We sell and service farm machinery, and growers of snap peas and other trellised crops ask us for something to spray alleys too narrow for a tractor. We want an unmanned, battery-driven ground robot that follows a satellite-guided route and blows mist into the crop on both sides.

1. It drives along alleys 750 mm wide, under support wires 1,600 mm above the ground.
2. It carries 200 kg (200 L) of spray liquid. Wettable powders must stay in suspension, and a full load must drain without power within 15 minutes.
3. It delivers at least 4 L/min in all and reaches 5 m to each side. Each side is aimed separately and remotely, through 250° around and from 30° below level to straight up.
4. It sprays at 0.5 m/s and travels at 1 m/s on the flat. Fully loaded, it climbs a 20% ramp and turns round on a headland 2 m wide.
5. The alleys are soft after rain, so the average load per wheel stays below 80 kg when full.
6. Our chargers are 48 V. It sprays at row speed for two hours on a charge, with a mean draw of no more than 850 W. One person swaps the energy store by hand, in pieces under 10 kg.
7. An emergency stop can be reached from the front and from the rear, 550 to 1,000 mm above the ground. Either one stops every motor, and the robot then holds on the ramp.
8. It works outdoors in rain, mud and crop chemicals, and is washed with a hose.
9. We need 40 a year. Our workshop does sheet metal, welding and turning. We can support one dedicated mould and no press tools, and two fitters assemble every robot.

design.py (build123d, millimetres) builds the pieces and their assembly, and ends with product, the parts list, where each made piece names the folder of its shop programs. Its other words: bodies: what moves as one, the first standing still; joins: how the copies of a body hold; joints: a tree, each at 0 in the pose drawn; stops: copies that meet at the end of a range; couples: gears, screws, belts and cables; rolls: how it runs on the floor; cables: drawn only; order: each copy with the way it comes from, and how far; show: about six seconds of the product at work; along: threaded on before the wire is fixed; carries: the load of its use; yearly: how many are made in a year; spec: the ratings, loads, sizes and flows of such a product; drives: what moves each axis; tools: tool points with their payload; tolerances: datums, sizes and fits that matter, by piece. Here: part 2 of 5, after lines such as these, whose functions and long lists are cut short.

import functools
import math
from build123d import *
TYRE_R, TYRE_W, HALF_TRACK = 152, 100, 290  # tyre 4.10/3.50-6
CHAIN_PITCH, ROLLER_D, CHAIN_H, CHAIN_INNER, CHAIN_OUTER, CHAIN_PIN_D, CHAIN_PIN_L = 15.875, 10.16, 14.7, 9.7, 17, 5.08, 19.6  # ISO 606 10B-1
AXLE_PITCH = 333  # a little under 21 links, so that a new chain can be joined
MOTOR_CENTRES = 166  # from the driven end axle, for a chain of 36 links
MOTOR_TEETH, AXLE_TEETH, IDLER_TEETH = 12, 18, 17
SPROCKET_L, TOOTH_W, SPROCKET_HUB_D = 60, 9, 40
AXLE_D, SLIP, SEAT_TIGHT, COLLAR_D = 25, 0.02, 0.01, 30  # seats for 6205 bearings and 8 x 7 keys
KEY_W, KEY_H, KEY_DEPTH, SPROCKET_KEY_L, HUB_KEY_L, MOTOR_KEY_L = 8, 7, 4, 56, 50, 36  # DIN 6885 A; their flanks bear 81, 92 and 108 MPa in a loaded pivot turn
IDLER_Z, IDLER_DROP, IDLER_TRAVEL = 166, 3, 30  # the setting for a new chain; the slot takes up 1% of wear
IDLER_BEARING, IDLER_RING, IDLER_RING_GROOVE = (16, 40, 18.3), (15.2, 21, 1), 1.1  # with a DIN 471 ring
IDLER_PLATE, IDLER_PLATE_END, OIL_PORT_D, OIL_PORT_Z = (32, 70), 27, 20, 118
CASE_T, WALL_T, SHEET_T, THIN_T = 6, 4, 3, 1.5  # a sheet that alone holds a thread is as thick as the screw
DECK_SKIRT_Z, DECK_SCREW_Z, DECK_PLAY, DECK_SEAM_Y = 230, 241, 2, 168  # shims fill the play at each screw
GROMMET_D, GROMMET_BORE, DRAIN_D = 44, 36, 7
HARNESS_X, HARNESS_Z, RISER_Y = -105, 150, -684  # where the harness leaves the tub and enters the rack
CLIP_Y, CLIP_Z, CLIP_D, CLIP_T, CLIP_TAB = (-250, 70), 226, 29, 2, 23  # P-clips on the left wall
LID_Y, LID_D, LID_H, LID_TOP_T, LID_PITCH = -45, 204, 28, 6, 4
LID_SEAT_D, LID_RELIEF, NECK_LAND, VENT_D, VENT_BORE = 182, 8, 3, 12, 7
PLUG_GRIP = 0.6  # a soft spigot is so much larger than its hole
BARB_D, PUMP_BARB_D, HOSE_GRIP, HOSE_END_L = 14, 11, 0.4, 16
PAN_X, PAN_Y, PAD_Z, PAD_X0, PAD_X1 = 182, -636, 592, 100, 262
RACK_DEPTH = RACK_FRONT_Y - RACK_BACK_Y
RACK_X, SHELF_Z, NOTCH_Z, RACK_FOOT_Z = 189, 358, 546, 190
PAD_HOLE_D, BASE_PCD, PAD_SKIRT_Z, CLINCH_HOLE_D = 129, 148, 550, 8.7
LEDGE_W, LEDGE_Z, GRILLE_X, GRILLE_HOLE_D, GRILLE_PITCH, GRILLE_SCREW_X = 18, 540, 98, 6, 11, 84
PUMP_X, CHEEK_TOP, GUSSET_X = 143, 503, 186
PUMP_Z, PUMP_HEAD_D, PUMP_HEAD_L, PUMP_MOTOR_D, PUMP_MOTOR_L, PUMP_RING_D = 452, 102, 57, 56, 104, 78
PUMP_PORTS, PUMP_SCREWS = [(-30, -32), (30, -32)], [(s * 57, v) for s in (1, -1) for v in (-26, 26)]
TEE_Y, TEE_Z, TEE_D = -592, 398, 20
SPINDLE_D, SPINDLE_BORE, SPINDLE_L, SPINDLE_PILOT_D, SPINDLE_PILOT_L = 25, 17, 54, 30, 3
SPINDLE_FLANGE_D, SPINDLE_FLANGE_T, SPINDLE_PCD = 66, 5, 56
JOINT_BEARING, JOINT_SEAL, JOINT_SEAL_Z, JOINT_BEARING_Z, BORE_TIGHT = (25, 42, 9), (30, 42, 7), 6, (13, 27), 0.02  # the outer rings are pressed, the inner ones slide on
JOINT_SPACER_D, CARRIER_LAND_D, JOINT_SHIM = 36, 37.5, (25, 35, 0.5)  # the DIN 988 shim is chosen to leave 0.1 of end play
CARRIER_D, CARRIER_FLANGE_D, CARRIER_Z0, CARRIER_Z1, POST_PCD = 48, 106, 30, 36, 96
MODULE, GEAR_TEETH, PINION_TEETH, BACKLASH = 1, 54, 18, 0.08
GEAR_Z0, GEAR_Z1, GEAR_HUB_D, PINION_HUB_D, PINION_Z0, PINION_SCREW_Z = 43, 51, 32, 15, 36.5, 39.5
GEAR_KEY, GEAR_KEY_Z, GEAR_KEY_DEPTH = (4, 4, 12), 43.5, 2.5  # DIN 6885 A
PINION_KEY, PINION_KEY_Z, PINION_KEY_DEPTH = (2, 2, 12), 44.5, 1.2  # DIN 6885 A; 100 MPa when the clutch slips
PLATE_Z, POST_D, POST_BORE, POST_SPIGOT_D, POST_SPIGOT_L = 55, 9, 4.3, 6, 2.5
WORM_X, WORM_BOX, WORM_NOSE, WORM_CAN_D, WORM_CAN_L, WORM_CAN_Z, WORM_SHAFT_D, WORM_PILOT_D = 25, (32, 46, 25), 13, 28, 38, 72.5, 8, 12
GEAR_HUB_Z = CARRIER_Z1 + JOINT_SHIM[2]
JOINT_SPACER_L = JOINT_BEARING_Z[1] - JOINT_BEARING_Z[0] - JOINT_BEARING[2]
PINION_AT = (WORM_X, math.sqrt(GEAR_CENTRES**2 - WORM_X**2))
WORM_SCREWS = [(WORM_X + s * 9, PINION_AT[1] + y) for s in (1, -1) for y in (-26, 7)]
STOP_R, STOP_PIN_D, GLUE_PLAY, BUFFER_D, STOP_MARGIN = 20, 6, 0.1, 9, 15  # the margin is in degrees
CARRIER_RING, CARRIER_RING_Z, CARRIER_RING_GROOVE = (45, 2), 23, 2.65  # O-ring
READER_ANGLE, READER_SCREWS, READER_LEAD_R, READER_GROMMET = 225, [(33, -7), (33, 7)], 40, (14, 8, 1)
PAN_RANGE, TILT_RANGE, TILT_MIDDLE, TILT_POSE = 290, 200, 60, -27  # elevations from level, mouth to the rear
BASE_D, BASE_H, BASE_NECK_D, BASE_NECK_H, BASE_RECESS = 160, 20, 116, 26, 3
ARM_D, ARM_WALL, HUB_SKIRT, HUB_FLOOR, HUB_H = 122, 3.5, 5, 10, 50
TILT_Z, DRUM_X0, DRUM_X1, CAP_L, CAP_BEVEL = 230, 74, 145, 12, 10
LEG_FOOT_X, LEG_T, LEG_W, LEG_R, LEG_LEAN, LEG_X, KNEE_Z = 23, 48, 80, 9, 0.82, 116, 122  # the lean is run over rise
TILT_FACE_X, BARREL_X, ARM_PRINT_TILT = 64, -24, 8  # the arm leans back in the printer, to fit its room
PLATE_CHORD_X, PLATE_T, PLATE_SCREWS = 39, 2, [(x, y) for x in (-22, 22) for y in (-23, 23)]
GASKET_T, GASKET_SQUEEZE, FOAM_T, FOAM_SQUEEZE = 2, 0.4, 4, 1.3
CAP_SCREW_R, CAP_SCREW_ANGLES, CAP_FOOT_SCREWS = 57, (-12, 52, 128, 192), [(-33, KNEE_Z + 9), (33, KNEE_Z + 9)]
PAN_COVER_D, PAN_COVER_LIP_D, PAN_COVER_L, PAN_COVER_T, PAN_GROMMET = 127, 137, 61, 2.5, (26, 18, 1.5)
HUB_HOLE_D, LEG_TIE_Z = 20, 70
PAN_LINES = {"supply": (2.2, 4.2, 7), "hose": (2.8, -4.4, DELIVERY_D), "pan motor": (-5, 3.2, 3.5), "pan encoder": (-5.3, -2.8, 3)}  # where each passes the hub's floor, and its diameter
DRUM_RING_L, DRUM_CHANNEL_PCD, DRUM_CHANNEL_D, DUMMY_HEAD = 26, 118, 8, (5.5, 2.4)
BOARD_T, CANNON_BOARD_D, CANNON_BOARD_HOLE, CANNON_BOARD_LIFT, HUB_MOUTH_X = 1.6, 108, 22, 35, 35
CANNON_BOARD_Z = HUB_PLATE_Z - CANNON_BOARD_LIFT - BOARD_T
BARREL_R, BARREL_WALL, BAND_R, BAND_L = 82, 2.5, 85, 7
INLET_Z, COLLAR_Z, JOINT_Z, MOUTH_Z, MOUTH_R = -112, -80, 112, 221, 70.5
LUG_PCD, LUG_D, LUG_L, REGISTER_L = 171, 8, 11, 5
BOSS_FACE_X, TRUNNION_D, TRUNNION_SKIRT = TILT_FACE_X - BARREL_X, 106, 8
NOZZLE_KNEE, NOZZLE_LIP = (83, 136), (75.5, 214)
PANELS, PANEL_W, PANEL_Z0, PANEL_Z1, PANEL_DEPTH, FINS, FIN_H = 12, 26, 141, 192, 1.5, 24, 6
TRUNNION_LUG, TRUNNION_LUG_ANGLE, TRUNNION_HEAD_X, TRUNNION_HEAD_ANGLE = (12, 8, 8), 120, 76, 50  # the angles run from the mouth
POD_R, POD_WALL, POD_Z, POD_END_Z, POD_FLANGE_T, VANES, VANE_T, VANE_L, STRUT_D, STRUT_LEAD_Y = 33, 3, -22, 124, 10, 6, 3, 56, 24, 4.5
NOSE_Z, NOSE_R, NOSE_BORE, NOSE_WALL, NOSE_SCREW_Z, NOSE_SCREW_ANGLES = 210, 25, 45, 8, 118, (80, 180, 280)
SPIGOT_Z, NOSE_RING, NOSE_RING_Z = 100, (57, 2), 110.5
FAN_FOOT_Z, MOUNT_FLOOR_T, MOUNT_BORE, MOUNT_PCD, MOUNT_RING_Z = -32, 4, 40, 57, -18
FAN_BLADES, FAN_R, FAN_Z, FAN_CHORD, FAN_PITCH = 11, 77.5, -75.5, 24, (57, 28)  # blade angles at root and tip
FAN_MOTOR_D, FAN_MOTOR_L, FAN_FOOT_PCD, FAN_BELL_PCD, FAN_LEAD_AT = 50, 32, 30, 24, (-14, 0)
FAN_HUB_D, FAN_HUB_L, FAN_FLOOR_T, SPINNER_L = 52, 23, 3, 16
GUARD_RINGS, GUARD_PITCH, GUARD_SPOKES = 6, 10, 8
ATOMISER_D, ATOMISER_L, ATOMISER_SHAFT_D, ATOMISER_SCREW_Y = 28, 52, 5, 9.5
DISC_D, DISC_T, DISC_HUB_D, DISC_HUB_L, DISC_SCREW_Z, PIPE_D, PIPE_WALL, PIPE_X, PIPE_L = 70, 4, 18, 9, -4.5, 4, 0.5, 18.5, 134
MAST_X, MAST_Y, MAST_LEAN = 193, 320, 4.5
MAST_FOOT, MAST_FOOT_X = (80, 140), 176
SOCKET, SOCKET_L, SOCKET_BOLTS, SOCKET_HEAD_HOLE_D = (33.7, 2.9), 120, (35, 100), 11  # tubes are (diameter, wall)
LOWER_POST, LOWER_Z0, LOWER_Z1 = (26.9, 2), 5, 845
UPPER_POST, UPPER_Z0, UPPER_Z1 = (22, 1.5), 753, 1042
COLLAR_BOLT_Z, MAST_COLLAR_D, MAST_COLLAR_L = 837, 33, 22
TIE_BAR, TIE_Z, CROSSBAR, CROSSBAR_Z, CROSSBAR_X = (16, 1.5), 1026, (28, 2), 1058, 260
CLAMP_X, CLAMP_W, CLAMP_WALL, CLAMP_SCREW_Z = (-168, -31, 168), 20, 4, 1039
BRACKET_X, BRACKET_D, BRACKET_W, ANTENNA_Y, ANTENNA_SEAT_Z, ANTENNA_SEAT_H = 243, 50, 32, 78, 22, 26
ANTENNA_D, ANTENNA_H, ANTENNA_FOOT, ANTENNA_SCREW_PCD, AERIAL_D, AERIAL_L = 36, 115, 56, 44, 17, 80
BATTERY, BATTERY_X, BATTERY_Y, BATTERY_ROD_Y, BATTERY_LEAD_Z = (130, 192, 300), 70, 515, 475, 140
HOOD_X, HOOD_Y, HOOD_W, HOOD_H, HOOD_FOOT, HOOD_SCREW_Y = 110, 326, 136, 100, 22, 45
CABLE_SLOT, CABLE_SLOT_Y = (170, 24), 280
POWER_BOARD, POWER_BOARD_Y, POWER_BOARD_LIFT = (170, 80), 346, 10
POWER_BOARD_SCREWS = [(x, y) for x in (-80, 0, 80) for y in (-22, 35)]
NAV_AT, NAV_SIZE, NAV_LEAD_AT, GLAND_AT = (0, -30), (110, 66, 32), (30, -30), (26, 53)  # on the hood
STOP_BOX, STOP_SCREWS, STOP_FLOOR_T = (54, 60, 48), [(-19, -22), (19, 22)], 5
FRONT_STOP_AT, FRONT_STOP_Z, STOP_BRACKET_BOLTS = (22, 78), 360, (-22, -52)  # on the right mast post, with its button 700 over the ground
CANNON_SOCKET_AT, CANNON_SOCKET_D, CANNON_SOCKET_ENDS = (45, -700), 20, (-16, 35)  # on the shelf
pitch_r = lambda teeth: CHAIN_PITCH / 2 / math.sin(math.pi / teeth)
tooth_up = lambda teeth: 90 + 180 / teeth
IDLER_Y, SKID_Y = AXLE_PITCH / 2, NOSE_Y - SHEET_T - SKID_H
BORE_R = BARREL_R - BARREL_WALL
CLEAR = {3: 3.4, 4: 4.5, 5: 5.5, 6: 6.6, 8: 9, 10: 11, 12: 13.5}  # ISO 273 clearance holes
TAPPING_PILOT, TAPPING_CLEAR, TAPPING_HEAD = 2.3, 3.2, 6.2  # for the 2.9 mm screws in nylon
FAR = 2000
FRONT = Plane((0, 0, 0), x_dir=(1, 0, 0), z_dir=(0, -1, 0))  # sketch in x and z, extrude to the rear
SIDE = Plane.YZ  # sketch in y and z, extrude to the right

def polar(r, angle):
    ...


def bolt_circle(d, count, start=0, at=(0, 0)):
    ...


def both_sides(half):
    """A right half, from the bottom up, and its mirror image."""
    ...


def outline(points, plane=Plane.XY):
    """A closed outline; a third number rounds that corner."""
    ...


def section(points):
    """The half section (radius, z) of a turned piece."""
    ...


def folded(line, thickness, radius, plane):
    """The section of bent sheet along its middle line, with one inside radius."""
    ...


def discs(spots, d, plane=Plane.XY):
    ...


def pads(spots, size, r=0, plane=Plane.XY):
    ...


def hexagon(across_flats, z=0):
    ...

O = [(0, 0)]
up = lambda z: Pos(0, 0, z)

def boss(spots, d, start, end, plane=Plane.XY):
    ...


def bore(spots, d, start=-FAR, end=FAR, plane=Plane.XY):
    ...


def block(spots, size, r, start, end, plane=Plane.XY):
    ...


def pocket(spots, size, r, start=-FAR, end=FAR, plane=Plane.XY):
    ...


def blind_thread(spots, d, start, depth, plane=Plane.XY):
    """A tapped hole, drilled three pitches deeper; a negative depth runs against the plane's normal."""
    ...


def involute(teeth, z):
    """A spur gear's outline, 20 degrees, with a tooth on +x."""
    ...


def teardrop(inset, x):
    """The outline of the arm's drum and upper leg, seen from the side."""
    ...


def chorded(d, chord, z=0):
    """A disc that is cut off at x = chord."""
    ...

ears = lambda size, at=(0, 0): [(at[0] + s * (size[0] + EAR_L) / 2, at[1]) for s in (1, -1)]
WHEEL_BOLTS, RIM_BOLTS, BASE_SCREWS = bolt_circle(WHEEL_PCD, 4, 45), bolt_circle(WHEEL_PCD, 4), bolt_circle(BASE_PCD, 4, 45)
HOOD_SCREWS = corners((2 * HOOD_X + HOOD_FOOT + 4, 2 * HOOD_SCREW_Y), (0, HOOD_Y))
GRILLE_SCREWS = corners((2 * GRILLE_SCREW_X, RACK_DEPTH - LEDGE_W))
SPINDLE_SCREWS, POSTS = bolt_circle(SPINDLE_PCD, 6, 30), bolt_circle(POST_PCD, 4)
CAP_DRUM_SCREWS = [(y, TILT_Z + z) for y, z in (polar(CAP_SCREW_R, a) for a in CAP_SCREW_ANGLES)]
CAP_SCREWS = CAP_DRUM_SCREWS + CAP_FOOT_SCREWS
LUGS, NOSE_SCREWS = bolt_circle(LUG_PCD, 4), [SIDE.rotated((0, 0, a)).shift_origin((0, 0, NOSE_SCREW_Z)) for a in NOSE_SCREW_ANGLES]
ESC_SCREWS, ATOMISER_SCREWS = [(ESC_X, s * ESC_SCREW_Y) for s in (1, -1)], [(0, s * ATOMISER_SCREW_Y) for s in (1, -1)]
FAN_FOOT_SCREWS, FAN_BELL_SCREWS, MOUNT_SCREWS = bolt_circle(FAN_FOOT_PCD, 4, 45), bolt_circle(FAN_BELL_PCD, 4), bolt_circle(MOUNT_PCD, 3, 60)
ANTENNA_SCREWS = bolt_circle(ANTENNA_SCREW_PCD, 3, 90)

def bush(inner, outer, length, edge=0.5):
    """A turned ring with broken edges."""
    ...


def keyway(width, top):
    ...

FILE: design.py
def make_shelf():
    with BuildPart() as shelf:
        block(O, (2 * RACK_X, RACK_DEPTH), 0, 0, SHEET_T)
        bore([(0, RISER_Y - PAN_Y)], GROMMET_D)
        bore([(0, TEE_Y - PAN_Y)], TEE_D + 0.5)
        bore([(s * CANNON_SOCKET_AT[0], CANNON_SOCKET_AT[1] - PAN_Y) for s in (1, -1)], CANNON_SOCKET_D + 0.5)
    return shelf.part


def make_gusset():
    with BuildPart() as gusset:
        extrude(outline([(0, 0), (-RACK_DEPTH + 20, 0), (-RACK_DEPTH + 20, -14), (-80, -52, 30), (-14, RACK_FOOT_Z - SHELF_Z + 8), (0, RACK_FOOT_Z - SHELF_Z + 8)], SIDE), SHEET_T)
    return gusset.part


def make_cheek():
    """Carries a pump; origin on the pump's axis."""
    z0, z1 = SHELF_Z + SHEET_T - PUMP_Z, CHEEK_TOP - PUMP_Z
    with BuildPart() as cheek:
        block([(0, (z0 + z1) / 2)], (RACK_DEPTH, z1 - z0), 0, 0, CASE_T)
        bore(O, PUMP_MOTOR_D + 1)
        bore(PUMP_PORTS, 19)
        bore(PUMP_SCREWS, 5)
    return cheek.part


def make_ledge():
    with BuildPart() as ledge:
        block(O, (2 * RACK_X, LEDGE_W), 0, 0, WALL_T)
        bore([(s * GRILLE_SCREW_X, 0) for s in (1, -1)], 4)
    return ledge.part


def make_grille():
    with BuildPart() as grille:
        with BuildSketch():
            RectangleRounded(2 * GRILLE_X, RACK_DEPTH - 2, 4)
            with GridLocations(GRILLE_PITCH, GRILLE_PITCH, 17, 13):
                Circle(GRILLE_HOLE_D / 2, mode=Mode.SUBTRACT)
        extrude(amount=THIN_T)
        bore(GRILLE_SCREWS, CLEAR[4])
    return grille.part


# ================================================================ aiming joint
def make_spindle():
    """Hollow for hose and cables; seats for a lip seal, two 6905 bearings, the gear and a DIN 471 ring."""
    a, pilot, flange, land = SPINDLE_BORE / 2, SPINDLE_PILOT_D / 2, SPINDLE_FLANGE_D / 2, JOINT_SEAL[0] / 2
    r, shoulder = (SPINDLE_D - SLIP) / 2, JOINT_BEARING_Z[0]
    with BuildPart() as spindle:
        revolve(section([(a + 1, -SPINDLE_PILOT_L), (pilot - 0.5, -SPINDLE_PILOT_L), (pilot, 0.5 - SPINDLE_PILOT_L), (pilot, 0), (flange - 0.5, 0), (flange, 0.5), (flange, SPINDLE_FLANGE_T - 0.5), (flange - 0.5, SPINDLE_FLANGE_T), (land, SPINDLE_FLANGE_T), (land, shoulder - 1), (land - 0.5, shoulder), (r, shoulder), (r, GEAR_Z1), (11.95, GEAR_Z1), (11.95, GEAR_Z1 + 1.3), (r, GEAR_Z1 + 1.3), (r, SPINDLE_L - 0.5), (r - 0.5, SPINDLE_L), (a + 1, SPINDLE_L), (a, SPINDLE_L - 1), (a, 1 - SPINDLE_PILOT_L)]), Axis.Z)
        bore(SPINDLE_SCREWS, CLEAR[4])
        pocket([(0, GEAR_KEY_Z)], (GEAR_KEY[0], GEAR_KEY[2]), GEAR_KEY[0] / 2, SPINDLE_D / 2 - GEAR_KEY_DEPTH, SPINDLE_D, SIDE)
    return spindle.part


def make_carrier():
    """Holds the joint's seal and both bearings, and carries the motor plate on four posts."""
    r, flange, land, seat = CARRIER_D / 2 - 0.05, CARRIER_FLANGE_D / 2, CARRIER_LAND_D / 2, (JOINT_BEARING[1] - BORE_TIGHT) / 2
    far = JOINT_BEARING_Z[1]
    groove = [(x, CARRIER_RING_Z + k * CARRIER_RING_GROOVE) for x, k in ((r, 0), (CARRIER_RING[0] / 2, 0), (CARRIER_RING[0] / 2, 1), (r, 1))]
    with BuildPart() as carrier:
        revolve(section([(seat + 0.5, JOINT_SEAL_Z), (r - 0.5, JOINT_SEAL_Z), (r, JOINT_SEAL_Z + 0.5), *groove, (r, CARRIER_Z0), (flange - 0.5, CARRIER_Z0), (flange, CARRIER_Z0 + 0.5), (flange, CARRIER_Z1 - 0.5), (flange - 0.5, CARRIER_Z1), (seat + 0.5, CARRIER_Z1), (seat, CARRIER_Z1 - 0.5), (seat, far), (land, far), (land, far - JOINT_SPACER_L), (seat, far - JOINT_SPACER_L), (seat, JOINT_SEAL_Z + 1)]), Axis.Z)
        bore(POSTS, POST_SPIGOT_D)
        bore([polar(math.hypot(u, v), READER_ANGLE + math.degrees(math.atan2(v, u))) for u, v in READER_SCREWS], 3)
    return carrier.part


def make_joint_spacer():
    """Between the inner rings; the carrier's land keeps it near enough to the axis for the spindle to find it."""
    return bush(SPINDLE_D + 0.2, JOINT_SPACER_D, JOINT_SPACER_L)


def make_joint_gear():
    """Keyway on +x, stop pin opposite; its teeth run in grease."""
    a, hub, tip = SPINDLE_D / 2, GEAR_HUB_D / 2, MODULE * (GEAR_TEETH + 2) / 2
    with BuildPart() as gear:
        revolve(section([(a + 0.5, GEAR_HUB_Z), (hub - 0.3, GEAR_HUB_Z), (hub, GEAR_HUB_Z + 0.3), (hub, GEAR_Z0), (tip - 3, GEAR_Z0), (tip - 3, GEAR_Z1), (a, GEAR_Z1), (a, GEAR_HUB_Z + 0.5)]), Axis.Z)
        extrude(involute(GEAR_TEETH, GEAR_Z0), GEAR_Z1 - GEAR_Z0)
        bore(O, SPINDLE_D)
        keyway(GEAR_KEY[0], a + 1.8)
        bore([(-STOP_R, 0)], STOP_PIN_D + GLUE_PLAY)
    return gear.part


def make_pinion():
    """The key, on +x, carries the torque; the set screw opposite only keeps it on the shaft."""
    with BuildPart() as pinion:
        boss(O, PINION_HUB_D, PINION_Z0, GEAR_Z0)
        extrude(involute(PINION_TEETH, GEAR_Z0 - 0.5), GEAR_Z1 - GEAR_Z0 + 1)
        bore(O, WORM_SHAFT_D)
        keyway(PINION_KEY[0], WORM_SHAFT_D / 2 + 1)
        bore([(0, PINION_SCREW_Z)], 3, -PINION_HUB_D, 0, SIDE)
    return pinion.part


def make_motor_post():
    a, spigot, r = POST_BORE / 2, POST_SPIGOT_D / 2 - 0.05, POST_D / 2
    z0, z1 = CARRIER_Z1 - POST_SPIGOT_L, PLATE_Z + POST_SPIGOT_L
    with BuildPart() as post:
        revolve(section([(a, z0), (spigot - 0.3, z0), (spigot, z0 + 0.3), (spigot, CARRIER_Z1), (r, CARRIER_Z1), (r, PLATE_Z), (spigot, PLATE_Z), (spigot, z1 - 0.3), (spigot - 0.3, z1), (a, z1)]), Axis.Z)
    return post.part


def motor_plate(travel):
    """The lug in its opening meets the gear's buffer just past each end of the travel."""
    lug = 180 - travel / 2 - STOP_MARGIN
    with BuildPart() as plate:
        with BuildSketch():
            Circle(CARRIER_FLANGE_D / 2)
            with BuildLine():
                ThreePointArc(*[polar(STOP_R + 5.5, a) for a in (lug, 180, -lug)])
                ThreePointArc(*[polar(STOP_R - 9.5, a) for a in (lug, 0, -lug)])
                for a in (lug, -lug):
                    Line(polar(STOP_R - 9.5, a), polar(STOP_R + 5.5, a))
            make_face(mode=Mode.SUBTRACT)
        extrude(amount=SHEET_T)
        bore(POSTS, POST_SPIGOT_D)
        bore([PINION_AT], WORM_PILOT_D)
        bore(WORM_SCREWS, CLEAR[3])
        bore([polar(READER_LEAD_R, READER_ANGLE)], READER_GROMMET[0])
    return plate.part


def make_pan_motor_plate():
    return motor_plate(PAN_RANGE)


def make_tilt_motor_plate():
    return motor_plate(TILT_RANGE)


# ================================================================ gimbal
def make_pan_base():
    r, neck, a, lip = BASE_D / 2, BASE_NECK_D / 2, CARRIER_D / 2, PAN_COVER_LIP_D / 2 + 0.5
    well = SPINDLE_FLANGE_D / 2 + 3
    with BuildPart() as base:
        revolve(section([(lip, 0), (r - 0.5, 0), (r, 0.5), (r, BASE_H - 0.5), (r - 0.5, BASE_H), (neck, BASE_H), (neck, BASE_NECK_H - 2), (neck - 2, BASE_NECK_H), (well, BASE_NECK_H), (well, BASE_NECK_H - 4), (a, BASE_NECK_H - 4), (a, BASE_RECESS + 1), (a + 1, BASE_RECESS), (lip, BASE_RECESS)]), Axis.Z)
        bore(BASE_SCREWS, CLEAR[6])
        blind_thread(POSTS, 4, BASE_RECESS, 10)
    return base.part


def make_pan_cover():
    """Hangs by its lip between pad and base, and shields the pan gears from below."""
    r, lip, t = PAN_COVER_D / 2, PAN_COVER_LIP_D / 2, PAN_COVER_T
    z, hole = BASE_RECESS - PAN_COVER_L, PAN_GROMMET[0] / 2
    with BuildPart() as cover:
        revolve(section([(hole, z), (r, z, 3), (r, 0), (lip, 0), (lip, BASE_RECESS), (r - t, BASE_RECESS), (r - t, z + t, 1), (hole, z + t)]), Axis.Z)
    return cover.part


def leg(inset):
    """The slanted part of the arm, from the hub to the knee."""
    wide = inset * math.hypot(1, LEG_LEAN)
    with BuildPart() as slant:
        loft([pads([(LEG_FOOT_X + LEG_LEAN * z, 0)], (LEG_T - 2 * wide, LEG_W - 2 * inset), LEG_R - inset, Plane.XY.offset(z)) for z in (1 + inset * 3, KNEE_Z + 60)])
        split(bisect_by=SIDE.offset(DRUM_X1 + inset), keep=Keep.BOTTOM)
    return slant.part


def make_arm():
    """Hub, cranked leg and drum in one shell. The left arm is the right one turned half round."""
    axis, seat = [(0, TILT_Z)], TILT_FACE_X + CARRIER_Z0
    posts, inner = [(u, TILT_Z + v) for u, v in POSTS], ARM_D - 2 * ARM_WALL
    with BuildPart() as arm:
        revolve(section([(0, -HUB_SKIRT), (ARM_D / 2, -HUB_SKIRT, 3), (ARM_D / 2, HUB_H), (0, HUB_H)]), Axis.Z)
        add(leg(0))
        extrude(teardrop(0, LEG_X), DRUM_X1 - LEG_X)
        boss(axis, ARM_D, DRUM_X0 + DRUM_RING_L, LEG_X, SIDE)
        boss(axis, ARM_D - 3, DRUM_X0, DRUM_X0 + DRUM_RING_L, SIDE)
        chamfer(arm.edges().filter_by(GeomType.CIRCLE).filter_by(lambda e: abs(e.radius - ARM_D / 2 + 1.5) < 0.01).sort_by(Axis.X)[0], 2)
        # rooms
        bore(O, inner, HUB_FLOOR, HUB_H - 3)
        extrude(chorded(inner - 1, HUB_MOUTH_X, HUB_H - 3), 3, mode=Mode.SUBTRACT)
        add(leg(ARM_WALL), mode=Mode.SUBTRACT)
        extrude(teardrop(ARM_WALL, LEG_X + ARM_WALL), DRUM_X1, mode=Mode.SUBTRACT)
        bore(axis, inner - 3, DRUM_X0 + 4, LEG_X + ARM_WALL, SIDE)
        boss([(LEG_FOOT_X + LEG_LEAN * LEG_TIE_Z + 7, LEG_TIE_Z)], 4, 2 - LEG_W / 2, LEG_W / 2 - 2, FRONT)  # the barrel's lead and hose are tied to this bar
        # screw channels and heads on the drum's inner ring, which is one with the drum
        seam, channels = DRUM_X0 + DRUM_RING_L, bolt_circle(DRUM_CHANNEL_PCD, 4, 45, axis[0])
        boss(bolt_circle(DRUM_CHANNEL_PCD - 11, 4, 45, axis[0]), 13, DRUM_X0 + 4, seam + 2.5, SIDE)
        bore(channels, DRUM_CHANNEL_D, DRUM_X0, seam, SIDE)
        bore(axis, CARRIER_FLANGE_D + 1, seat - 1, LEG_X, SIDE)
        boss(channels, DUMMY_HEAD[0], seam - DUMMY_HEAD[1], seam, SIDE)
        # pan spindle's seat
        bore(O, BASE_NECK_D - 2, -HUB_SKIRT, 0)
        bore(O, SPINDLE_PILOT_D + 0.2, 0, SPINDLE_PILOT_L + 0.5)
        bore(O, HUB_HOLE_D, 0, HUB_FLOOR)
        boss(PLATE_SCREWS, 9, HUB_FLOOR, CANNON_BOARD_Z)
        bore(SPINDLE_SCREWS, 5, 0, 8.5)
        bore(PLATE_SCREWS, 4, CANNON_BOARD_Z - 8, CANNON_BOARD_Z)
        # tilt carrier's seat
        boss(posts, 12, DRUM_X0 + 4, seat, SIDE)
        for size in ((inner - 1, 4), (4, inner - 1)):
            block(axis, size, 0, DRUM_X0 + 4, seat - 2, SIDE)
        boss(axis, CARRIER_D + 8, DRUM_X0 + 4, seat - 1, SIDE)
        bore(axis, CARRIER_D + 0.2, DRUM_X0, seat, SIDE)
        loft([discs(axis, CARRIER_D + grow, SIDE.offset(x)) for grow, x in ((0.2, seat - 3), (2, seat - 1))], mode=Mode.SUBTRACT)
        bore(posts, 5, seat - 10, seat, SIDE)
        # bosses for the cap
        boss(CAP_DRUM_SCREWS, 7, LEG_X + 10, DRUM_X1, SIDE)
        boss(CAP_FOOT_SCREWS, 13, LEG_X + 16, DRUM_X1, SIDE)
        bore(CAP_SCREWS, TAPPING_PILOT, DRUM_X1 - 11, DRUM_X1, SIDE)
    with BuildPart() as in_the_printer:
        add(arm.part, rotation=(0, -ARM_PRINT_TILT, 0))
    return in_the_printer.part


def make_arm_cap():
    """The bevelled lid of drum and leg; x = 0 is its rim."""
    with BuildPart() as room:
        loft([teardrop(ARM_WALL, 0), teardrop(ARM_WALL, 3), teardrop(CAP_BEVEL + 1, CAP_L - 3)], ruled=True)
        bore(CAP_DRUM_SCREWS, 10, plane=SIDE)
        bore(CAP_FOOT_SCREWS, 17, plane=SIDE)
    with BuildPart() as cap:
        loft([teardrop(0, 0), teardrop(0, 4), teardrop(CAP_BEVEL, CAP_L)], ruled=True)
        add(room.part, mode=Mode.SUBTRACT)
        bore(CAP_SCREWS, TAPPING_HEAD, 3, CAP_L, SIDE)
        bore(CAP_SCREWS, TAPPING_CLEAR, plane=SIDE)
    return cap.part


def make_cap_gasket():
    with BuildPart() as gasket:
        extrude(teardrop(0, 0), GASKET_T)
        extrude(teardrop(ARM_WALL, 0), GASKET_T, mode=Mode.SUBTRACT)
        boss(CAP_DRUM_SCREWS, 7, 0, GASKET_T, SIDE)
        boss(CAP_FOOT_SCREWS, 13, 0, GASKET_T, SIDE)
        bore(CAP_SCREWS, TAPPING_CLEAR, plane=SIDE)
    return gasket.part


def make_hub_plate():
    """The pale lid over the cannon's board."""
    with BuildPart() as plate:
        extrude(chorded(ARM_D, PLATE_CHORD_X), PLATE_T)
        bore(PLATE_SCREWS, CLEAR[3])
    return plate.part


def make_hub_gasket():
    """Closed-cell EPDM."""
    with BuildPart() as gasket:
        extrude(chorded(ARM_D, PLATE_CHORD_X), FOAM_T)
        extrude(chorded(ARM_D - 10, HUB_MOUTH_X), FOAM_T, mode=Mode.SUBTRACT)
    return gasket.part


def make_cannon_board():
    with BuildPart() as board:
        extrude(chorded(CANNON_BOARD_D, HUB_MOUTH_X - 1), BOARD_T)
        bore(O, CANNON_BOARD_HOLE)
        bore(PLATE_SCREWS, 3.2)
    return board.part


# ================================================================ barrel
def lugs(z0, z1, tail):
    """Four screw lugs; beyond z1 each runs out over the tail."""
    root, r = BARREL_R - 2, LUG_D / 2
    shape = lambda z, tip, w, round_: outline([(root, -w - 0.6), (tip, 0.2 - w, round_), (tip, w - 0.2, round_), (root, w + 0.6)], Plane.XY.offset(z))
    with BuildPart() as lug:
        loft([shape(z, LUG_PCD / 2 + r, r, r - 0.5) for z in (z0, z1)] + ([shape(z1 + tail, BARREL_R - 0.5, r - 1.5, 1)] if tail else []), ruled=True)
    with PolarLocations(0, len(LUGS)):
        add(lug.part)


def make_barrel():
    """The duct, with its trunnion, stator vanes and motor pod. The left barrel is the right one rolled half round."""
    inlet, register = COLLAR_Z - REGISTER_L, JOINT_Z - REGISTER_L
    foot, rim, r, pilot = BARREL_R - 26, BOSS_FACE_X + TRUNNION_SKIRT, TRUNNION_D / 2, SPINDLE_PILOT_D / 2 + 0.1
    neck, room, inserts = CARRIER_D / 2 + 0.1, POD_R - POD_WALL, bolt_circle(SPINDLE_PCD, 6)
    with BuildPart() as barrel:
        revolve(section([(0, inlet), (BARREL_R - 1.5, inlet), (BARREL_R - 1, inlet + 0.5), (BARREL_R - 1, COLLAR_Z), (BARREL_R, COLLAR_Z), (BARREL_R, JOINT_Z - BAND_L - 2), (BAND_R, JOINT_Z - BAND_L), (BAND_R, JOINT_Z), (0, JOINT_Z)]), Axis.Z)
        lugs(COLLAR_Z, COLLAR_Z + LUG_L, 6)
        lugs(JOINT_Z, JOINT_Z - LUG_L, -6)
        revolve(outline([(foot, r), (rim - 1, r), (rim, r - 1), (rim, r - 2.5), (foot, r - 2.5)]), Axis.X)
        for s in (1, -1):
            block([(rim - 1 - TRUNNION_LUG[0] / 2, 0)], TRUNNION_LUG, 2, r - 1, r + TRUNNION_LUG[2], Plane.XY.rotated((s * TRUNNION_LUG_ANGLE, 0, 0)))
            boss([(TRUNNION_HEAD_X, 0)], DUMMY_HEAD[0], r - 1, r + DUMMY_HEAD[1], Plane.XY.rotated((s * TRUNNION_HEAD_ANGLE, 0, 0)))  # a screw's head; the trunnion is one with the duct
        # the tilt spindle's seat: a ring, six bosses and their ribs
        revolve(outline([(foot, pilot + 3), (BOSS_FACE_X, pilot + 3), (BOSS_FACE_X, pilot), (foot, pilot)]), Axis.X)
        boss(inserts, 10, foot, BOSS_FACE_X, SIDE)
        for k in range(len(inserts)):
            block([((pilot + r) / 2, 0)], (r - pilot - 3, 2.5), 0, foot, BOSS_FACE_X, SIDE.rotated((60 * k, 0, 0)))
        bore(inserts, 5, BOSS_FACE_X - 8.3, FAR, SIDE)
        revolve(section([(0, inlet), (BORE_R, inlet), (BORE_R, register), (BORE_R + 2.5, register), (BORE_R + 2.6, JOINT_Z), (0, JOINT_Z)]), Axis.Z, mode=Mode.SUBTRACT)
        bore(LUGS, TAPPING_PILOT, COLLAR_Z, COLLAR_Z + LUG_L + 0.5)
        bore(LUGS, TAPPING_PILOT, JOINT_Z - LUG_L - 0.5, JOINT_Z)
        # pod, vanes and the hollow strut for hose and cable
        boss(O, 2 * POD_R, POD_Z, POD_END_Z)
        for a in range(0, 360, 360 // VANES):
            vane = both_sides([(VANE_T / 4, POD_Z), (VANE_T / 2, POD_Z + VANE_L / 2), (VANE_T / 4, POD_Z + VANE_L)])
            extrude(outline(vane, SIDE.rotated((0, 0, a)).offset(POD_R - 2)), BORE_R + 3 - POD_R)
        boss(O, STRUT_D, POD_R - 6, BORE_R + 1, SIDE)
        revolve(section([(0, POD_Z), (neck + 0.6, POD_Z), (neck, POD_Z + 1.5), (neck, POD_Z + POD_FLANGE_T), (room + 1, POD_Z + POD_FLANGE_T), (room + 1, SPIGOT_Z - 4), (room, SPIGOT_Z), (room, POD_END_Z - 2), (room + 0.8, POD_END_Z), (0, POD_END_Z)]), Axis.Z, mode=Mode.SUBTRACT)
        bore(O, SPINDLE_BORE + 1, 0, rim, SIDE)
        bore(MOUNT_SCREWS, 4, POD_Z, POD_Z + 8)
        for plane in NOSE_SCREWS:
            bore(O, CLEAR[3], 0, POD_R + 1, plane)
    return barrel.part


def make_nozzle():
    """Tapers to the mouth, with sunk panels outside and straightening fins inside."""
    (knee_r, knee_z), (lip_r, lip_z) = NOZZLE_KNEE, NOZZLE_LIP
    skin = lambda z: knee_r + (lip_r - knee_r) * (z - knee_z) / (lip_z - knee_z)
    inside = lambda z: BORE_R + (MOUTH_R - BORE_R) * (z - knee_z) / (MOUTH_Z - knee_z)
    with BuildPart() as groove:
        revolve(section([(skin(z) + dr, z) for z, dr in ((PANEL_Z0, 0.2), (PANEL_Z0 + 2, -PANEL_DEPTH), (PANEL_Z1 - 2, -PANEL_DEPTH), (PANEL_Z1, 0.2))]), Axis.Z)
        extrude(pads([(BARREL_R, 0)], (BARREL_R, PANEL_W)), MOUTH_Z, mode=Mode.INTERSECT)
    with BuildPart() as nozzle:
        revolve(section([(BORE_R, JOINT_Z - REGISTER_L + 1), (BORE_R + 1.8, JOINT_Z - REGISTER_L + 1), (BORE_R + 2.3, JOINT_Z - REGISTER_L + 1.5), (BORE_R + 2.3, JOINT_Z), (knee_r + 0.5, JOINT_Z), NOZZLE_KNEE, NOZZLE_LIP, (MOUTH_R + 1.5, MOUTH_Z), (MOUTH_R, MOUTH_Z), (BORE_R, knee_z)]), Axis.Z)
        lugs(JOINT_Z, JOINT_Z + 6, 0)
        for k in range(PANELS):
            add(groove.part.rotate(Axis.Z, 360 * k / PANELS), mode=Mode.SUBTRACT)
        z0, z1 = PANEL_Z0 + 25, MOUTH_Z - 3
        fin = [(inside(z0) + 1, z0), (inside(z1) + 1, z1), (inside(z1) - FIN_H, z1 - 5), (inside(z0) - FIN_H, z0 + 14)]
        for k in range(FINS):
            extrude(outline(fin, Plane.XZ.rotated((0, 0, 360 * k / FINS))), 1, both=True)
        bore(LUGS, TAPPING_CLEAR)
        bore(LUGS, TAPPING_HEAD, JOINT_Z + 6, MOUTH_Z)
    return nozzle.part


def make_inlet_collar():
    """Bell mouth and finger guard."""
    with BuildPart() as collar:
        revolve(section([(BARREL_R - 0.8, COLLAR_Z), (BAND_R, COLLAR_Z), (BAND_R, INLET_Z + 9), (BAND_R - 5, INLET_Z), (BORE_R - 3, INLET_Z), (BORE_R, INLET_Z + 10), (BORE_R, COLLAR_Z - REGISTER_L - 0.5), (BARREL_R - 0.8, COLLAR_Z - REGISTER_L - 0.5)]), Axis.Z)
        lugs(COLLAR_Z - 6, COLLAR_Z, 0)
        bore(O, 2 * (BARREL_R - 0.8), COLLAR_Z - REGISTER_L - 0.5, COLLAR_Z)
        with BuildSketch(Plane.XY.offset(INLET_Z + 0.5)):
            for k in range(GUARD_RINGS, 0, -1):
                Circle(8 + k * GUARD_PITCH + 1)
                Circle(8 + k * GUARD_PITCH - 1, mode=Mode.SUBTRACT)
            Circle(9)
            with PolarLocations(0, GUARD_SPOKES // 2, angular_range=180):
                Rectangle(2 * BORE_R, 3)
        extrude(amount=4)
        bore(LUGS, TAPPING_CLEAR)
        bore(LUGS, TAPPING_HEAD, INLET_Z, COLLAR_Z - 6)
    return collar.part


def make_fan_mount():
    """Closes the pod's rear end with an O-ring, and takes the heat of the motor's stator to the air stream."""
    r, end = CARRIER_D / 2 - 0.1, POD_Z + POD_FLANGE_T - 1
    groove = [(x, MOUNT_RING_Z + k * CARRIER_RING_GROOVE) for x, k in ((r, 0), (CARRIER_RING[0] / 2, 0), (CARRIER_RING[0] / 2, 1), (r, 1))]
    with BuildPart() as mount:
        revolve(section([(0, FAN_FOOT_Z), (POD_R - 1, FAN_FOOT_Z), (POD_R, FAN_FOOT_Z + 2), (POD_R, POD_Z), (r, POD_Z), *groove, (r, end - 0.5), (r - 0.5, end), (0, end)]), Axis.Z)
        bore(O, MOUNT_BORE, FAN_FOOT_Z + MOUNT_FLOOR_T, end)
        bore(FAN_FOOT_SCREWS, CLEAR[4])
        bore(MOUNT_SCREWS, CLEAR[3])
        bore([FAN_LEAD_AT], CLEAR[8])
    return mount.part


def make_fan():
    """Sits on the face of the motor's bell, which it leaves bare in the stream; it blows toward +z when it turns right-handed."""
    face = FAN_FOOT_Z - FAN_MOTOR_L
    with BuildPart() as blade:
        for r, pitch in zip((FAN_HUB_D / 2 - 3, FAN_R + 1), FAN_PITCH):
            with BuildSketch(SIDE.offset(r)):
                with Locations((0, FAN_Z)):
                    SlotOverall(FAN_CHORD, 2.4, rotation=-pitch)
        loft()
        extrude(discs(O, 2 * FAN_R), FAR, both=True, mode=Mode.INTERSECT)
    with BuildPart() as fan:
        boss(O, FAN_HUB_D, face - FAN_HUB_L, face)
        for k in range(FAN_BLADES):
            add(blade.part.rotate(Axis.Z, 360 * k / FAN_BLADES))
        bore(O, FAN_HUB_D - 12, -FAR, face - FAN_FLOOR_T)
        bore(O, 8.2)
        bore(FAN_BELL_SCREWS, CLEAR[3])
    return fan.part


def make_spinner():
    """z = 0 is the floor of the fan's hub."""
    rim, r = FAN_HUB_L - FAN_FLOOR_T, FAN_HUB_D / 2
    with BuildPart() as spinner:
        for inset, mode in ((0, Mode.ADD), (2.5, Mode.SUBTRACT)):
            with BuildSketch(Plane.XZ.shift_origin((0, 0, rim))):
                Ellipse(r - inset, SPINNER_L - inset)
                Rectangle(r, SPINNER_L, align=Align.MIN, mode=Mode.INTERSECT)
            revolve(axis=Axis.Z, mode=mode)
        boss(O, 14, 0, rim + SPINNER_L - 2)
        bore(O, 8.2, 0, 10)
        bore(O, CLEAR[4])
        bore(O, 8, 14, FAR)
    return spinner.part

def make_pod_nose():
    """Plugs the pod with an O-ring and holds the feed pipe; it carries the heat of the atomiser's motor and of the speed controller to the air stream."""
    spigot, a, well = POD_R - POD_WALL - 0.15, NOSE_BORE / 2, ATOMISER_D / 2 + 0.5
    groove = [(x, NOSE_RING_Z + k * CARRIER_RING_GROOVE) for x, k in ((spigot, 0), (NOSE_RING[0] / 2, 0), (NOSE_RING[0] / 2, 1), (spigot, 1))]
    with BuildPart() as nose:
        revolve(section([(5.1, NOSE_Z), (NOSE_R, NOSE_Z, 3), (POD_R, POD_END_Z + 2), (POD_R, POD_END_Z), (spigot, POD_END_Z), *groove[::-1], (spigot, SPIGOT_Z + 0.5), (spigot - 0.5, SPIGOT_Z), (a, SPIGOT_Z), (a, NOSE_Z - NOSE_WALL), (well, NOSE_Z - NOSE_WALL), (well, NOSE_Z - POD_WALL), (5.1, NOSE_Z - POD_WALL)]), Axis.Z)
        for plane in NOSE_SCREWS:
            bore(O, 3, 0, POD_R, plane)
        blind_thread(ESC_SCREWS, 3, SPIGOT_Z, 7)
        bore(ATOMISER_SCREWS, CLEAR[3])
        bore([(PIPE_X, 0)], PIPE_D + 0.2)
    return nose.part


def make_disc():
    """The liquid lands on its flat back, and leaves the bevelled rim as mist."""
    a, r, hub = ATOMISER_SHAFT_D / 2, DISC_D / 2, DISC_HUB_D / 2
    with BuildPart() as disc:
        revolve(section([(a, -DISC_HUB_L), (hub - 1, -DISC_HUB_L), (hub, 1 - DISC_HUB_L), (hub, 0), (r, 0), (r, 0.8), (r - 12, DISC_T - 1), (hub, DISC_T), (a, DISC_T)]), Axis.Z)
        bore([(0, DISC_SCREW_Z)], 3, 0, r, SIDE)
    return disc.part


def tube(size, z0, z1):
    with BuildPart() as length:
        boss(O, size[0], z0, z1)
        bore(O, size[0] - 2 * size[1])
    return length.part


def make_feed_pipe():
    return tube((PIPE_D, PIPE_WALL), 0, PIPE_L)


# ================================================================ mast
def make_mast_foot():
    """Takes the socket's moment to the inner wall and the deck's skirt."""
    with BuildPart() as foot:
        block([(MAST_FOOT_X - MAST_X, 0)], MAST_FOOT, 8, 0, CASE_T)
        bore(O, DRAIN_D)
    return foot.part


def make_mast_socket():
    """The bolts' heads pass its front wall, and draw the post against its rear."""
    with BuildPart() as socket:
        add(tube(SOCKET, -SOCKET[0], SOCKET_L))
        split(bisect_by=Plane.XY.rotated((MAST_LEAN, 0, 0)), keep=Keep.TOP)
        bore([(0, z) for z in SOCKET_BOLTS], CLEAR[6], plane=FRONT)
        bore([(0, z) for z in SOCKET_BOLTS], SOCKET_HEAD_HOLE_D, -FAR, 0, FRONT)
    return socket.part


def make_lower_post():
    with BuildPart() as post:
        add(tube(LOWER_POST, LOWER_Z0, LOWER_Z1))
        bore([(0, z) for z in SOCKET_BOLTS], CLEAR[6], plane=FRONT)
        bore([(0, FRONT_STOP_Z + z) for z in STOP_BRACKET_BOLTS], CLEAR[6], plane=SIDE)
        bore([(0, COLLAR_BOLT_Z)], CLEAR[4], plane=FRONT)
    return post.part


def make_upper_post():
    with BuildPart() as post:
        add(tube(UPPER_POST, UPPER_Z0, UPPER_Z1))
        bore([(0, COLLAR_BOLT_Z), (0, TIE_Z)], CLEAR[4], plane=FRONT)
        bore([(0, TIE_Z)], TIE_BAR[0] + 0.25, plane=SIDE)
    return post.part


def make_tie_bar():
    with BuildPart() as bar:
        add(tube(TIE_BAR, -MAST_X - UPPER_POST[0] / 2, MAST_X + UPPER_POST[0] / 2))
        bore([(0, s * MAST_X) for s in (1, -1)], CLEAR[4], plane=SIDE)
    return bar.part


def make_crossbar():
    with BuildPart() as bar:
        add(tube(CROSSBAR, -CROSSBAR_X, CROSSBAR_X))
        bore([(0, s * BRACKET_X) for s in (1, -1)], CLEAR[4], plane=FRONT)
    return bar.part


def make_mast_collar():
    """Caps the lower post and guides the upper; z = 0 is its bolt."""
    top = LOWER_Z1 - COLLAR_BOLT_Z
    with BuildPart() as collar:
        boss(O, MAST_COLLAR_D, top + 5 - MAST_COLLAR_L, top + 5)
        chamfer(collar.edges().filter_by(GeomType.CIRCLE), 1)
        boss(O, 11, -MAST_COLLAR_D / 2 - 0.5, MAST_COLLAR_D / 2 + 0.5, FRONT)
        bore(O, LOWER_POST[0] + 0.3, -FAR, top)
        bore(O, UPPER_POST[0] + 0.3)
        bore(O, CLEAR[4], plane=FRONT)
    return collar.part


def make_bar_clamp():
    """Two rings with a slit between them, which one screw draws shut on crossbar and tie bar; z = 0 is that screw."""
    bars = ((CROSSBAR[0], CROSSBAR_Z - CLAMP_SCREW_Z), (TIE_BAR[0], TIE_Z - CLAMP_SCREW_Z))
    with BuildPart() as clamp:
        for d, z in bars:
            boss([(0, z)], d + 2 * CLAMP_WALL, -CLAMP_W / 2, CLAMP_W / 2, SIDE)
        block([(0, 1)], (CROSSBAR[0] + 2, 22), 4, -CLAMP_W / 2, CLAMP_W / 2, SIDE)
        for d, z in bars:
            bore([(0, z)], d + 0.1, plane=SIDE)
        pocket(O, (2, CROSSBAR_Z - TIE_Z), 0, plane=SIDE)
        bore(O, CLEAR[4], plane=FRONT)
        for s in (1, -1):
            bore(O, 11, s * CROSSBAR[0] / 2, s * FAR, FRONT)
    return clamp.part


def make_antenna_bracket():
    """Slides over the crossbar's end, and reaches forward to a ring for the antenna."""
    seat = [(0, ANTENNA_Y)]
    with BuildPart() as bracket:
        boss(O, BRACKET_D, -BRACKET_W / 2, BRACKET_W / 2, SIDE)
        chamfer(bracket.edges().filter_by(GeomType.CIRCLE), 5)
        block([(0, ANTENNA_Y / 2)], (BRACKET_W - 12, ANTENNA_Y), 0, ANTENNA_SEAT_Z - ANTENNA_SEAT_H + 2, ANTENNA_SEAT_Z - 3)
        boss(seat, ANTENNA_SCREW_PCD + 9, ANTENNA_SEAT_Z - ANTENNA_SEAT_H, ANTENNA_SEAT_Z)
        bore(O, CROSSBAR[0] + 0.3, plane=SIDE)
        bore(seat, ANTENNA_D + 0.4)
        bore([(u, ANTENNA_Y + v) for u, v in ANTENNA_SCREWS], TAPPING_PILOT, ANTENNA_SEAT_Z - 12, ANTENNA_SEAT_Z)
        bore(O, CLEAR[4])
        for s in (1, -1):
            bore(O, 11, s * (BRACKET_D / 2 - 6), s * FAR)
    return bracket.part


# ================================================================ hood, batteries, board
def make_hood():
    y, z = (HOOD_W - THIN_T) / 2, HOOD_H - THIN_T / 2
    with BuildPart() as hood:
        extrude(folded(both_sides([(y, 0), (y, z)]), THIN_T, THIN_T, SIDE), HOOD_X, both=True)
        bore([GLAND_AT], 12.5)
        bore([NAV_LEAD_AT], 18)
        bore(ears(NAV_SIZE, NAV_AT), CLEAR[4])
    return hood.part


def make_hood_end():
    with BuildPart() as end:
        extrude(folded([(THIN_T / 2, HOOD_H), (THIN_T / 2, THIN_T / 2), (HOOD_FOOT, THIN_T / 2)], THIN_T, THIN_T, FRONT), HOOD_W / 2, both=True)
        bore([(HOOD_SCREWS[0][0] - HOOD_X, s * HOOD_SCREW_Y) for s in (1, -1)], CLEAR[4])
    return end.part


def make_hood_gasket():
    with BuildPart() as gasket:
        block([(0, HOOD_Y)], (2 * (HOOD_X + HOOD_FOOT), HOOD_W + 6), 3, 0, GASKET_T)
        pocket([(0, HOOD_Y)], (2 * HOOD_X - 4, HOOD_W - 10), 3)
        bore(HOOD_SCREWS, CLEAR[4])
    return gasket.part


def make_battery_clamp():
    x = BATTERY_X + BATTERY[0] / 2 + 3 + SHEET_T / 2
    with BuildPart() as clamp:
        extrude(folded(both_sides([(x, -20), (x, SHEET_T / 2)]), SHEET_T, SHEET_T, FRONT), 20, both=True)
        bore(O, CLEAR[6])
    return clamp.part


def make_stop_bracket():
    """Lies against the inboard side of the right post; the origin is on the post's axis, level with the shelf."""
    x, y = -(LOWER_POST[0] + SHEET_T) / 2, FRONT_STOP_AT[1] + STOP_BOX[1] / 2 + 2
    with BuildPart() as bracket:
        extrude(folded([(x, STOP_BRACKET_BOLTS[1] - 12), (x, -SHEET_T / 2), (FRONT_STOP_AT[0] + STOP_BOX[0] / 2 + 2, -SHEET_T / 2)], SHEET_T, SHEET_T, FRONT.offset(-y)), y + 12)
        pocket(O, (FAR, 2 * (y - STOP_BOX[1] - 4)), 0, -3 * SHEET_T, 0)
        fillet(bracket.edges().filter_by(Axis.Z).group_by(Axis.X)[-1] + bracket.edges().filter_by(Axis.X).group_by(Axis.Z)[0], 6)
        bore([(0, z) for z in STOP_BRACKET_BOLTS], CLEAR[6], plane=SIDE)
        bore([(FRONT_STOP_AT[0] + u, FRONT_STOP_AT[1] + v) for u, v in STOP_SCREWS], CLEAR[4])
    return bracket.part


def make_power_board():
    with BuildPart() as board:
        block(O, POWER_BOARD, 3, 0, BOARD_T)
        bore(POWER_BOARD_SCREWS, 3.2)
    return board.part


# ================================================================ bought: fasteners and machine elements
HEADS = {  # head diameter (across flats on a hexagon), height, key
    "ISO4762": {3: (5.5, 3, 2.5), 4: (7, 4, 3), 5: (8.5, 5, 4), 6: (10, 6, 5), 8: (13, 8, 6)},
    "ISO7380": {3: (5.7, 1.65, 2), 4: (7.6, 2.2, 2.5), 5: (9.5, 2.75, 3), 6: (10.5, 3.3, 4), 8: (14, 4.4, 5)},
    "ISO4017": {6: (10, 4, 0), 10: (16, 6.4, 0), 12: (18, 7.5, 0)},
}
NUTS = {4: (7, 5), 6: (10, 7)}  # across flats, height


@functools.cache
def screw(standard, d, length):
    head, height, key = HEADS[standard][d]
    with BuildPart() as piece:
        boss(O, d, -length, 0)
        if standard == "ISO4017":
            extrude(hexagon(head), height)
        else:
            crown = [(head / 2, height / 6), (0.4 * head, 0.6 * height), (0.65 * key, height)] if standard == "ISO7380" else [(head / 2, 0.9 * height), (0.45 * head, height)]
            revolve(section([(0, 0), (head / 2, 0), *crown, (0, height)]), Axis.Z)
            extrude(hexagon(key, height), -0.55 * height, mode=Mode.SUBTRACT)
    return piece.part


@functools.cache
def tapping_screw(length):
    with BuildPart() as piece:
        revolve(section([(0, -length), (0.3, -length), (1.45, 2.3 - length), (1.45, 0), (2.75, 0), (2.75, 1.4), (1.8, 2.4), (0, 2.4)]), Axis.Z)
        for size in ((2.8, 0.7), (0.7, 2.8)):
            pocket(O, size, 0, 1.2, 2.4)
    return piece.part


def lock_nut(d):
    flats, height = NUTS[d]
    with BuildPart() as nut:
        extrude(hexagon(flats), 0.76 * height)
        boss(O, flats - 0.5, 0, height)
        bore(O, d)
    return nut.part


def make_clinch_nut():
    with BuildPart() as nut:
        boss(O, 11, 0, 4)
        boss(O, CLINCH_HOLE_D, -0.9, 0)
        bore(O, 6)
    return nut.part


def ring(inner, outer, z0, z1):
    return tube((outer, (outer - inner) / 2), z0, z1)


def circlip(inner, outer, thickness):
    with BuildPart() as clip:
        add(ring(inner, outer, 0, thickness))
        pocket([(outer / 2, 0)], (outer, inner / 8), 0)
    return clip.part


def inner_ring(d, outer, width):
    return ring(d, d + 0.32 * (outer - d), 0, width)


def outer_ring(d, outer, width):
    """With its balls and seals, which lie a little below its faces."""
    a, b = d / 2 + 0.16 * (outer - d) + 0.1, outer / 2 - 0.15 * (outer - d)
    with BuildPart() as race:
        revolve(section([(a, 0.3), (b, 0.3), (b, 0), (outer / 2, 0), (outer / 2, width), (b, width), (b, width - 0.3), (a, width - 0.3)]), Axis.Z)
    return race.part


def lip_seal(d, outer, width):
    """DIN 3760, with a rubber coat 0.3 over its bore; its closed face is z = 0."""
    a, b = d / 2, (outer + 0.3) / 2
    with BuildPart() as seal:
        revolve(section([(a + 1, 0.5), (a + 1.5, 0), (b, 0), (b, width), (b - 1.5, width), (b - 1.5, 1.5), (a + 2.2, 1.5), (a + 2, width - 1), (a + 0.6, width - 1), (a, width - 2), (a, width - 2.5)]), Axis.Z)
    return seal.part


def parallel_key(width, height, length):
    """Lies along z, and stands on x = 0."""
    with BuildPart() as key:
        block(O, (width, length), width / 2, 0, height, SIDE)
    return key.part


def round_grommet(panel, d=GROMMET_D, inside=GROMMET_BORE, lip=2.5):
    with BuildPart() as piece:
        boss(O, d, 0, panel)
        for z in (-lip, panel):
            boss(O, d + 2 * lip, z, z + lip)
        bore(O, inside)
    return piece.part


def make_slot_grommet():
    length, width = CABLE_SLOT
    with BuildPart() as piece:
        block(O, CABLE_SLOT, width, 0, WALL_T)
        for z in (-2.5, WALL_T):
            block(O, (length + 7, width + 7), width, z, z + 2.5)
        pocket(O, (length - 6, width - 6), width)
    return piece.part


def make_breather():
    """Lets air in and out; a cap on each end keeps slosh in and rain out. z = 0 is the lid's underside."""
    r, top = VENT_D / 2, LID_TOP_T + 5
    with BuildPart() as breather:
        revolve(section([(0, -16), (r - 0.5, -16), (r - 0.5, -4), (r + 0.7, -1), (r + 0.7, 0), (r, 0), (r, LID_TOP_T), (r + 3, LID_TOP_T), (r + 3, top - 1), (r + 2, top), (0, top)]), Axis.Z)
        bore(O, VENT_BORE, -14.5, top - 1.5)
        for plane in (SIDE, FRONT):
            pocket([(0, -13), (0, top - 3)], (4.5, 2.5), 0, plane=plane)
    return breather.part


def make_hub_bung():
    """Slit to each hole, so that it closes round the leads and the hose. It keeps mist out of the hub, and their twist off the plugs; the slits are left out"""
    with BuildPart() as bung:
        boss(O, HUB_HOLE_D + PLUG_GRIP, SPINDLE_PILOT_L + 0.5, HUB_FLOOR + 2)
        for x, y, d in PAN_LINES.values():
            bore([(x, y)], d)
    return bung.part


def make_harness_clip():
    """z = 0 is the wall, and its screw is at the origin."""
    loop = [(CLIP_TAB, CLIP_D / 2)]
    with BuildPart() as clip:
        block([(0, CLIP_TAB / 2 - 3)], (12, CLIP_TAB + 6), 0, 0, CLIP_T)
        boss(loop, CLIP_D, -6, 6, SIDE)
        bore(loop, CLIP_D - 2 * CLIP_T, plane=SIDE)
        bore(O, CLEAR[4])
    return clip.part


def hose_end(barb_d, wall, length=HOSE_END_L):
    """What lies on a barb, whose tip is z = 0, with its clip as a band; the rest of the hose is one of the cables"""
    with BuildPart() as end:
        boss(O, barb_d + 2 * wall, -length, 0)
        boss(O, barb_d + 2 * wall + 1.2, 1 - length, -length / 2)
        bore(O, barb_d - HOSE_GRIP)
    return end.part


def tooth_ring(teeth, z=0):
    """ISO 606 10B-1; z is the chain's plane, and a roller seat lies on +x."""
    r, seat, step = pitch_r(teeth), ROLLER_D / 2 + 0.15, 360 / teeth
    flank = lambda a, s: Vector(*polar(r, a)) + Vector(*polar(seat, a + s * 112))
    with BuildSketch(Plane.XY.offset(z - TOOTH_W / 2)) as sketch:
        with BuildLine():
            for a in (k * step for k in range(teeth)):
                ThreePointArc(flank(a, -1), polar(r - seat, a), flank(a, 1))
                Polyline(flank(a, 1), polar(r + 4, a + 0.46 * step), polar(r + 4, a + 0.54 * step), flank(a + step, -1))
        make_face()
    return sketch.sketch


def sprocket(teeth, lanes, hub_x, hub_l):
    """A ring of teeth for each lane on one keyed hub; z is the distance from the robot's middle."""
    with BuildPart() as wheel:
        for x in lanes:
            extrude(tooth_ring(teeth, x), TOOTH_W)
        bore(O, SPROCKET_HUB_D - 4)
        add(up(hub_x) * bush(AXLE_D, SPROCKET_HUB_D, hub_l, 1))
        keyway(KEY_W, AXLE_D / 2 + 3.3)
    return wheel.part


def make_idler_sprocket():
    """With the outer ring, balls and seals of its bearing; z = 0 is the chain's plane."""
    with BuildPart() as wheel:
        extrude(tooth_ring(IDLER_TEETH), TOOTH_W)
        bore(O, IDLER_BEARING[1] - 2)
        add(up(-6) * outer_ring(*IDLER_BEARING[:2], 12))
    return wheel.part


def roller_chain(*others):
    """Round an axle's sprocket at the origin and others, counter-clockwise, each (x, y, teeth, angle of a roller seat); the link plates are drawn as two bands"""
    wheels = [(Vector(x, y), pitch_r(teeth), 360 / teeth, seat) for x, y, teeth, seat in ((0, 0, AXLE_TEETH, 90), *others)]
    with_next = lambda things: zip(things, [*things[1:], things[0]])
    leaves = [math.degrees(math.atan2((b - a).Y, (b - a).X) - math.acos((r - q) / (b - a).length)) for (a, r, *_), (b, q, *_) in with_next(wheels)]
    wraps = [(leaves[k - 1], leaves[k - 1] + (end - leaves[k - 1]) % 360) for k, end in enumerate(leaves)]
    seated = [[at + Vector(*polar(r, seat + k * step)) for k in range(round((start - seat) / step), round((end - seat) / step) + 1)] for (at, r, step, seat), (start, end) in zip(wheels, wraps)]
    rollers = []
    for here, there in with_next(seated):
        links = round((there[0] - here[-1]).length / CHAIN_PITCH)
        rollers += here + [here[-1] + (there[0] - here[-1]) * (k / links) for k in range(1, links)]
    with BuildSketch() as band:
        for grow, mode in ((CHAIN_H / 2, Mode.ADD), (-CHAIN_H / 2, Mode.SUBTRACT)):
            arcs = [[at + Vector(*polar(r + grow, a)) for a in (start, (start + end) / 2, end)] for (at, r, *_), (start, end) in zip(wheels, wraps)]
            with BuildLine():
                for here, there in with_next(arcs):
                    ThreePointArc(*here)
                    Line(here[-1], there[0])
            make_face(mode=mode)
    with BuildPart() as chain:
        for z in (CHAIN_INNER / 2, -CHAIN_OUTER / 2):
            extrude(Pos(0, 0, z) * band.sketch, (CHAIN_OUTER - CHAIN_INNER) / 2, dir=(0, 0, 1))
        boss(rollers, ROLLER_D, -CHAIN_INNER / 2, CHAIN_INNER / 2)
        boss(rollers, CHAIN_PIN_D, -CHAIN_PIN_L / 2, CHAIN_PIN_L / 2)
    return chain.part


def make_drive_chain():
    return roller_chain((MOTOR_CENTRES, 0, MOTOR_TEETH, tooth_up(MOTOR_TEETH)))


def make_link_chain():
    return roller_chain((AXLE_PITCH, 0, AXLE_TEETH, 90), (IDLER_Y, IDLER_Z - TYRE_R, IDLER_TEETH, tooth_up(IDLER_TEETH)))


def make_oil_plug():
    """z = 0 is the outside of the wall."""
    r = OIL_PORT_D / 2
    with BuildPart() as plug:
        revolve(section([(0, 0), (r - 2, 0), (r - 2, -CASE_T - 2), (r - 0.5, -CASE_T - 2), (r + 0.7, -CASE_T), (r, -CASE_T), (r, 0), (r + 2.5, 0), (r + 2, 2), (0, 2)]), Axis.Z)
    return plug.part


def make_deck_shim():
    """Slides up round a deck screw."""
    with BuildPart() as shim:
        block([(0, -3)], (20, 24), 2, 0, DECK_PLAY)
        pocket([(0, 10)], (7, 27), 7)
    return shim.part
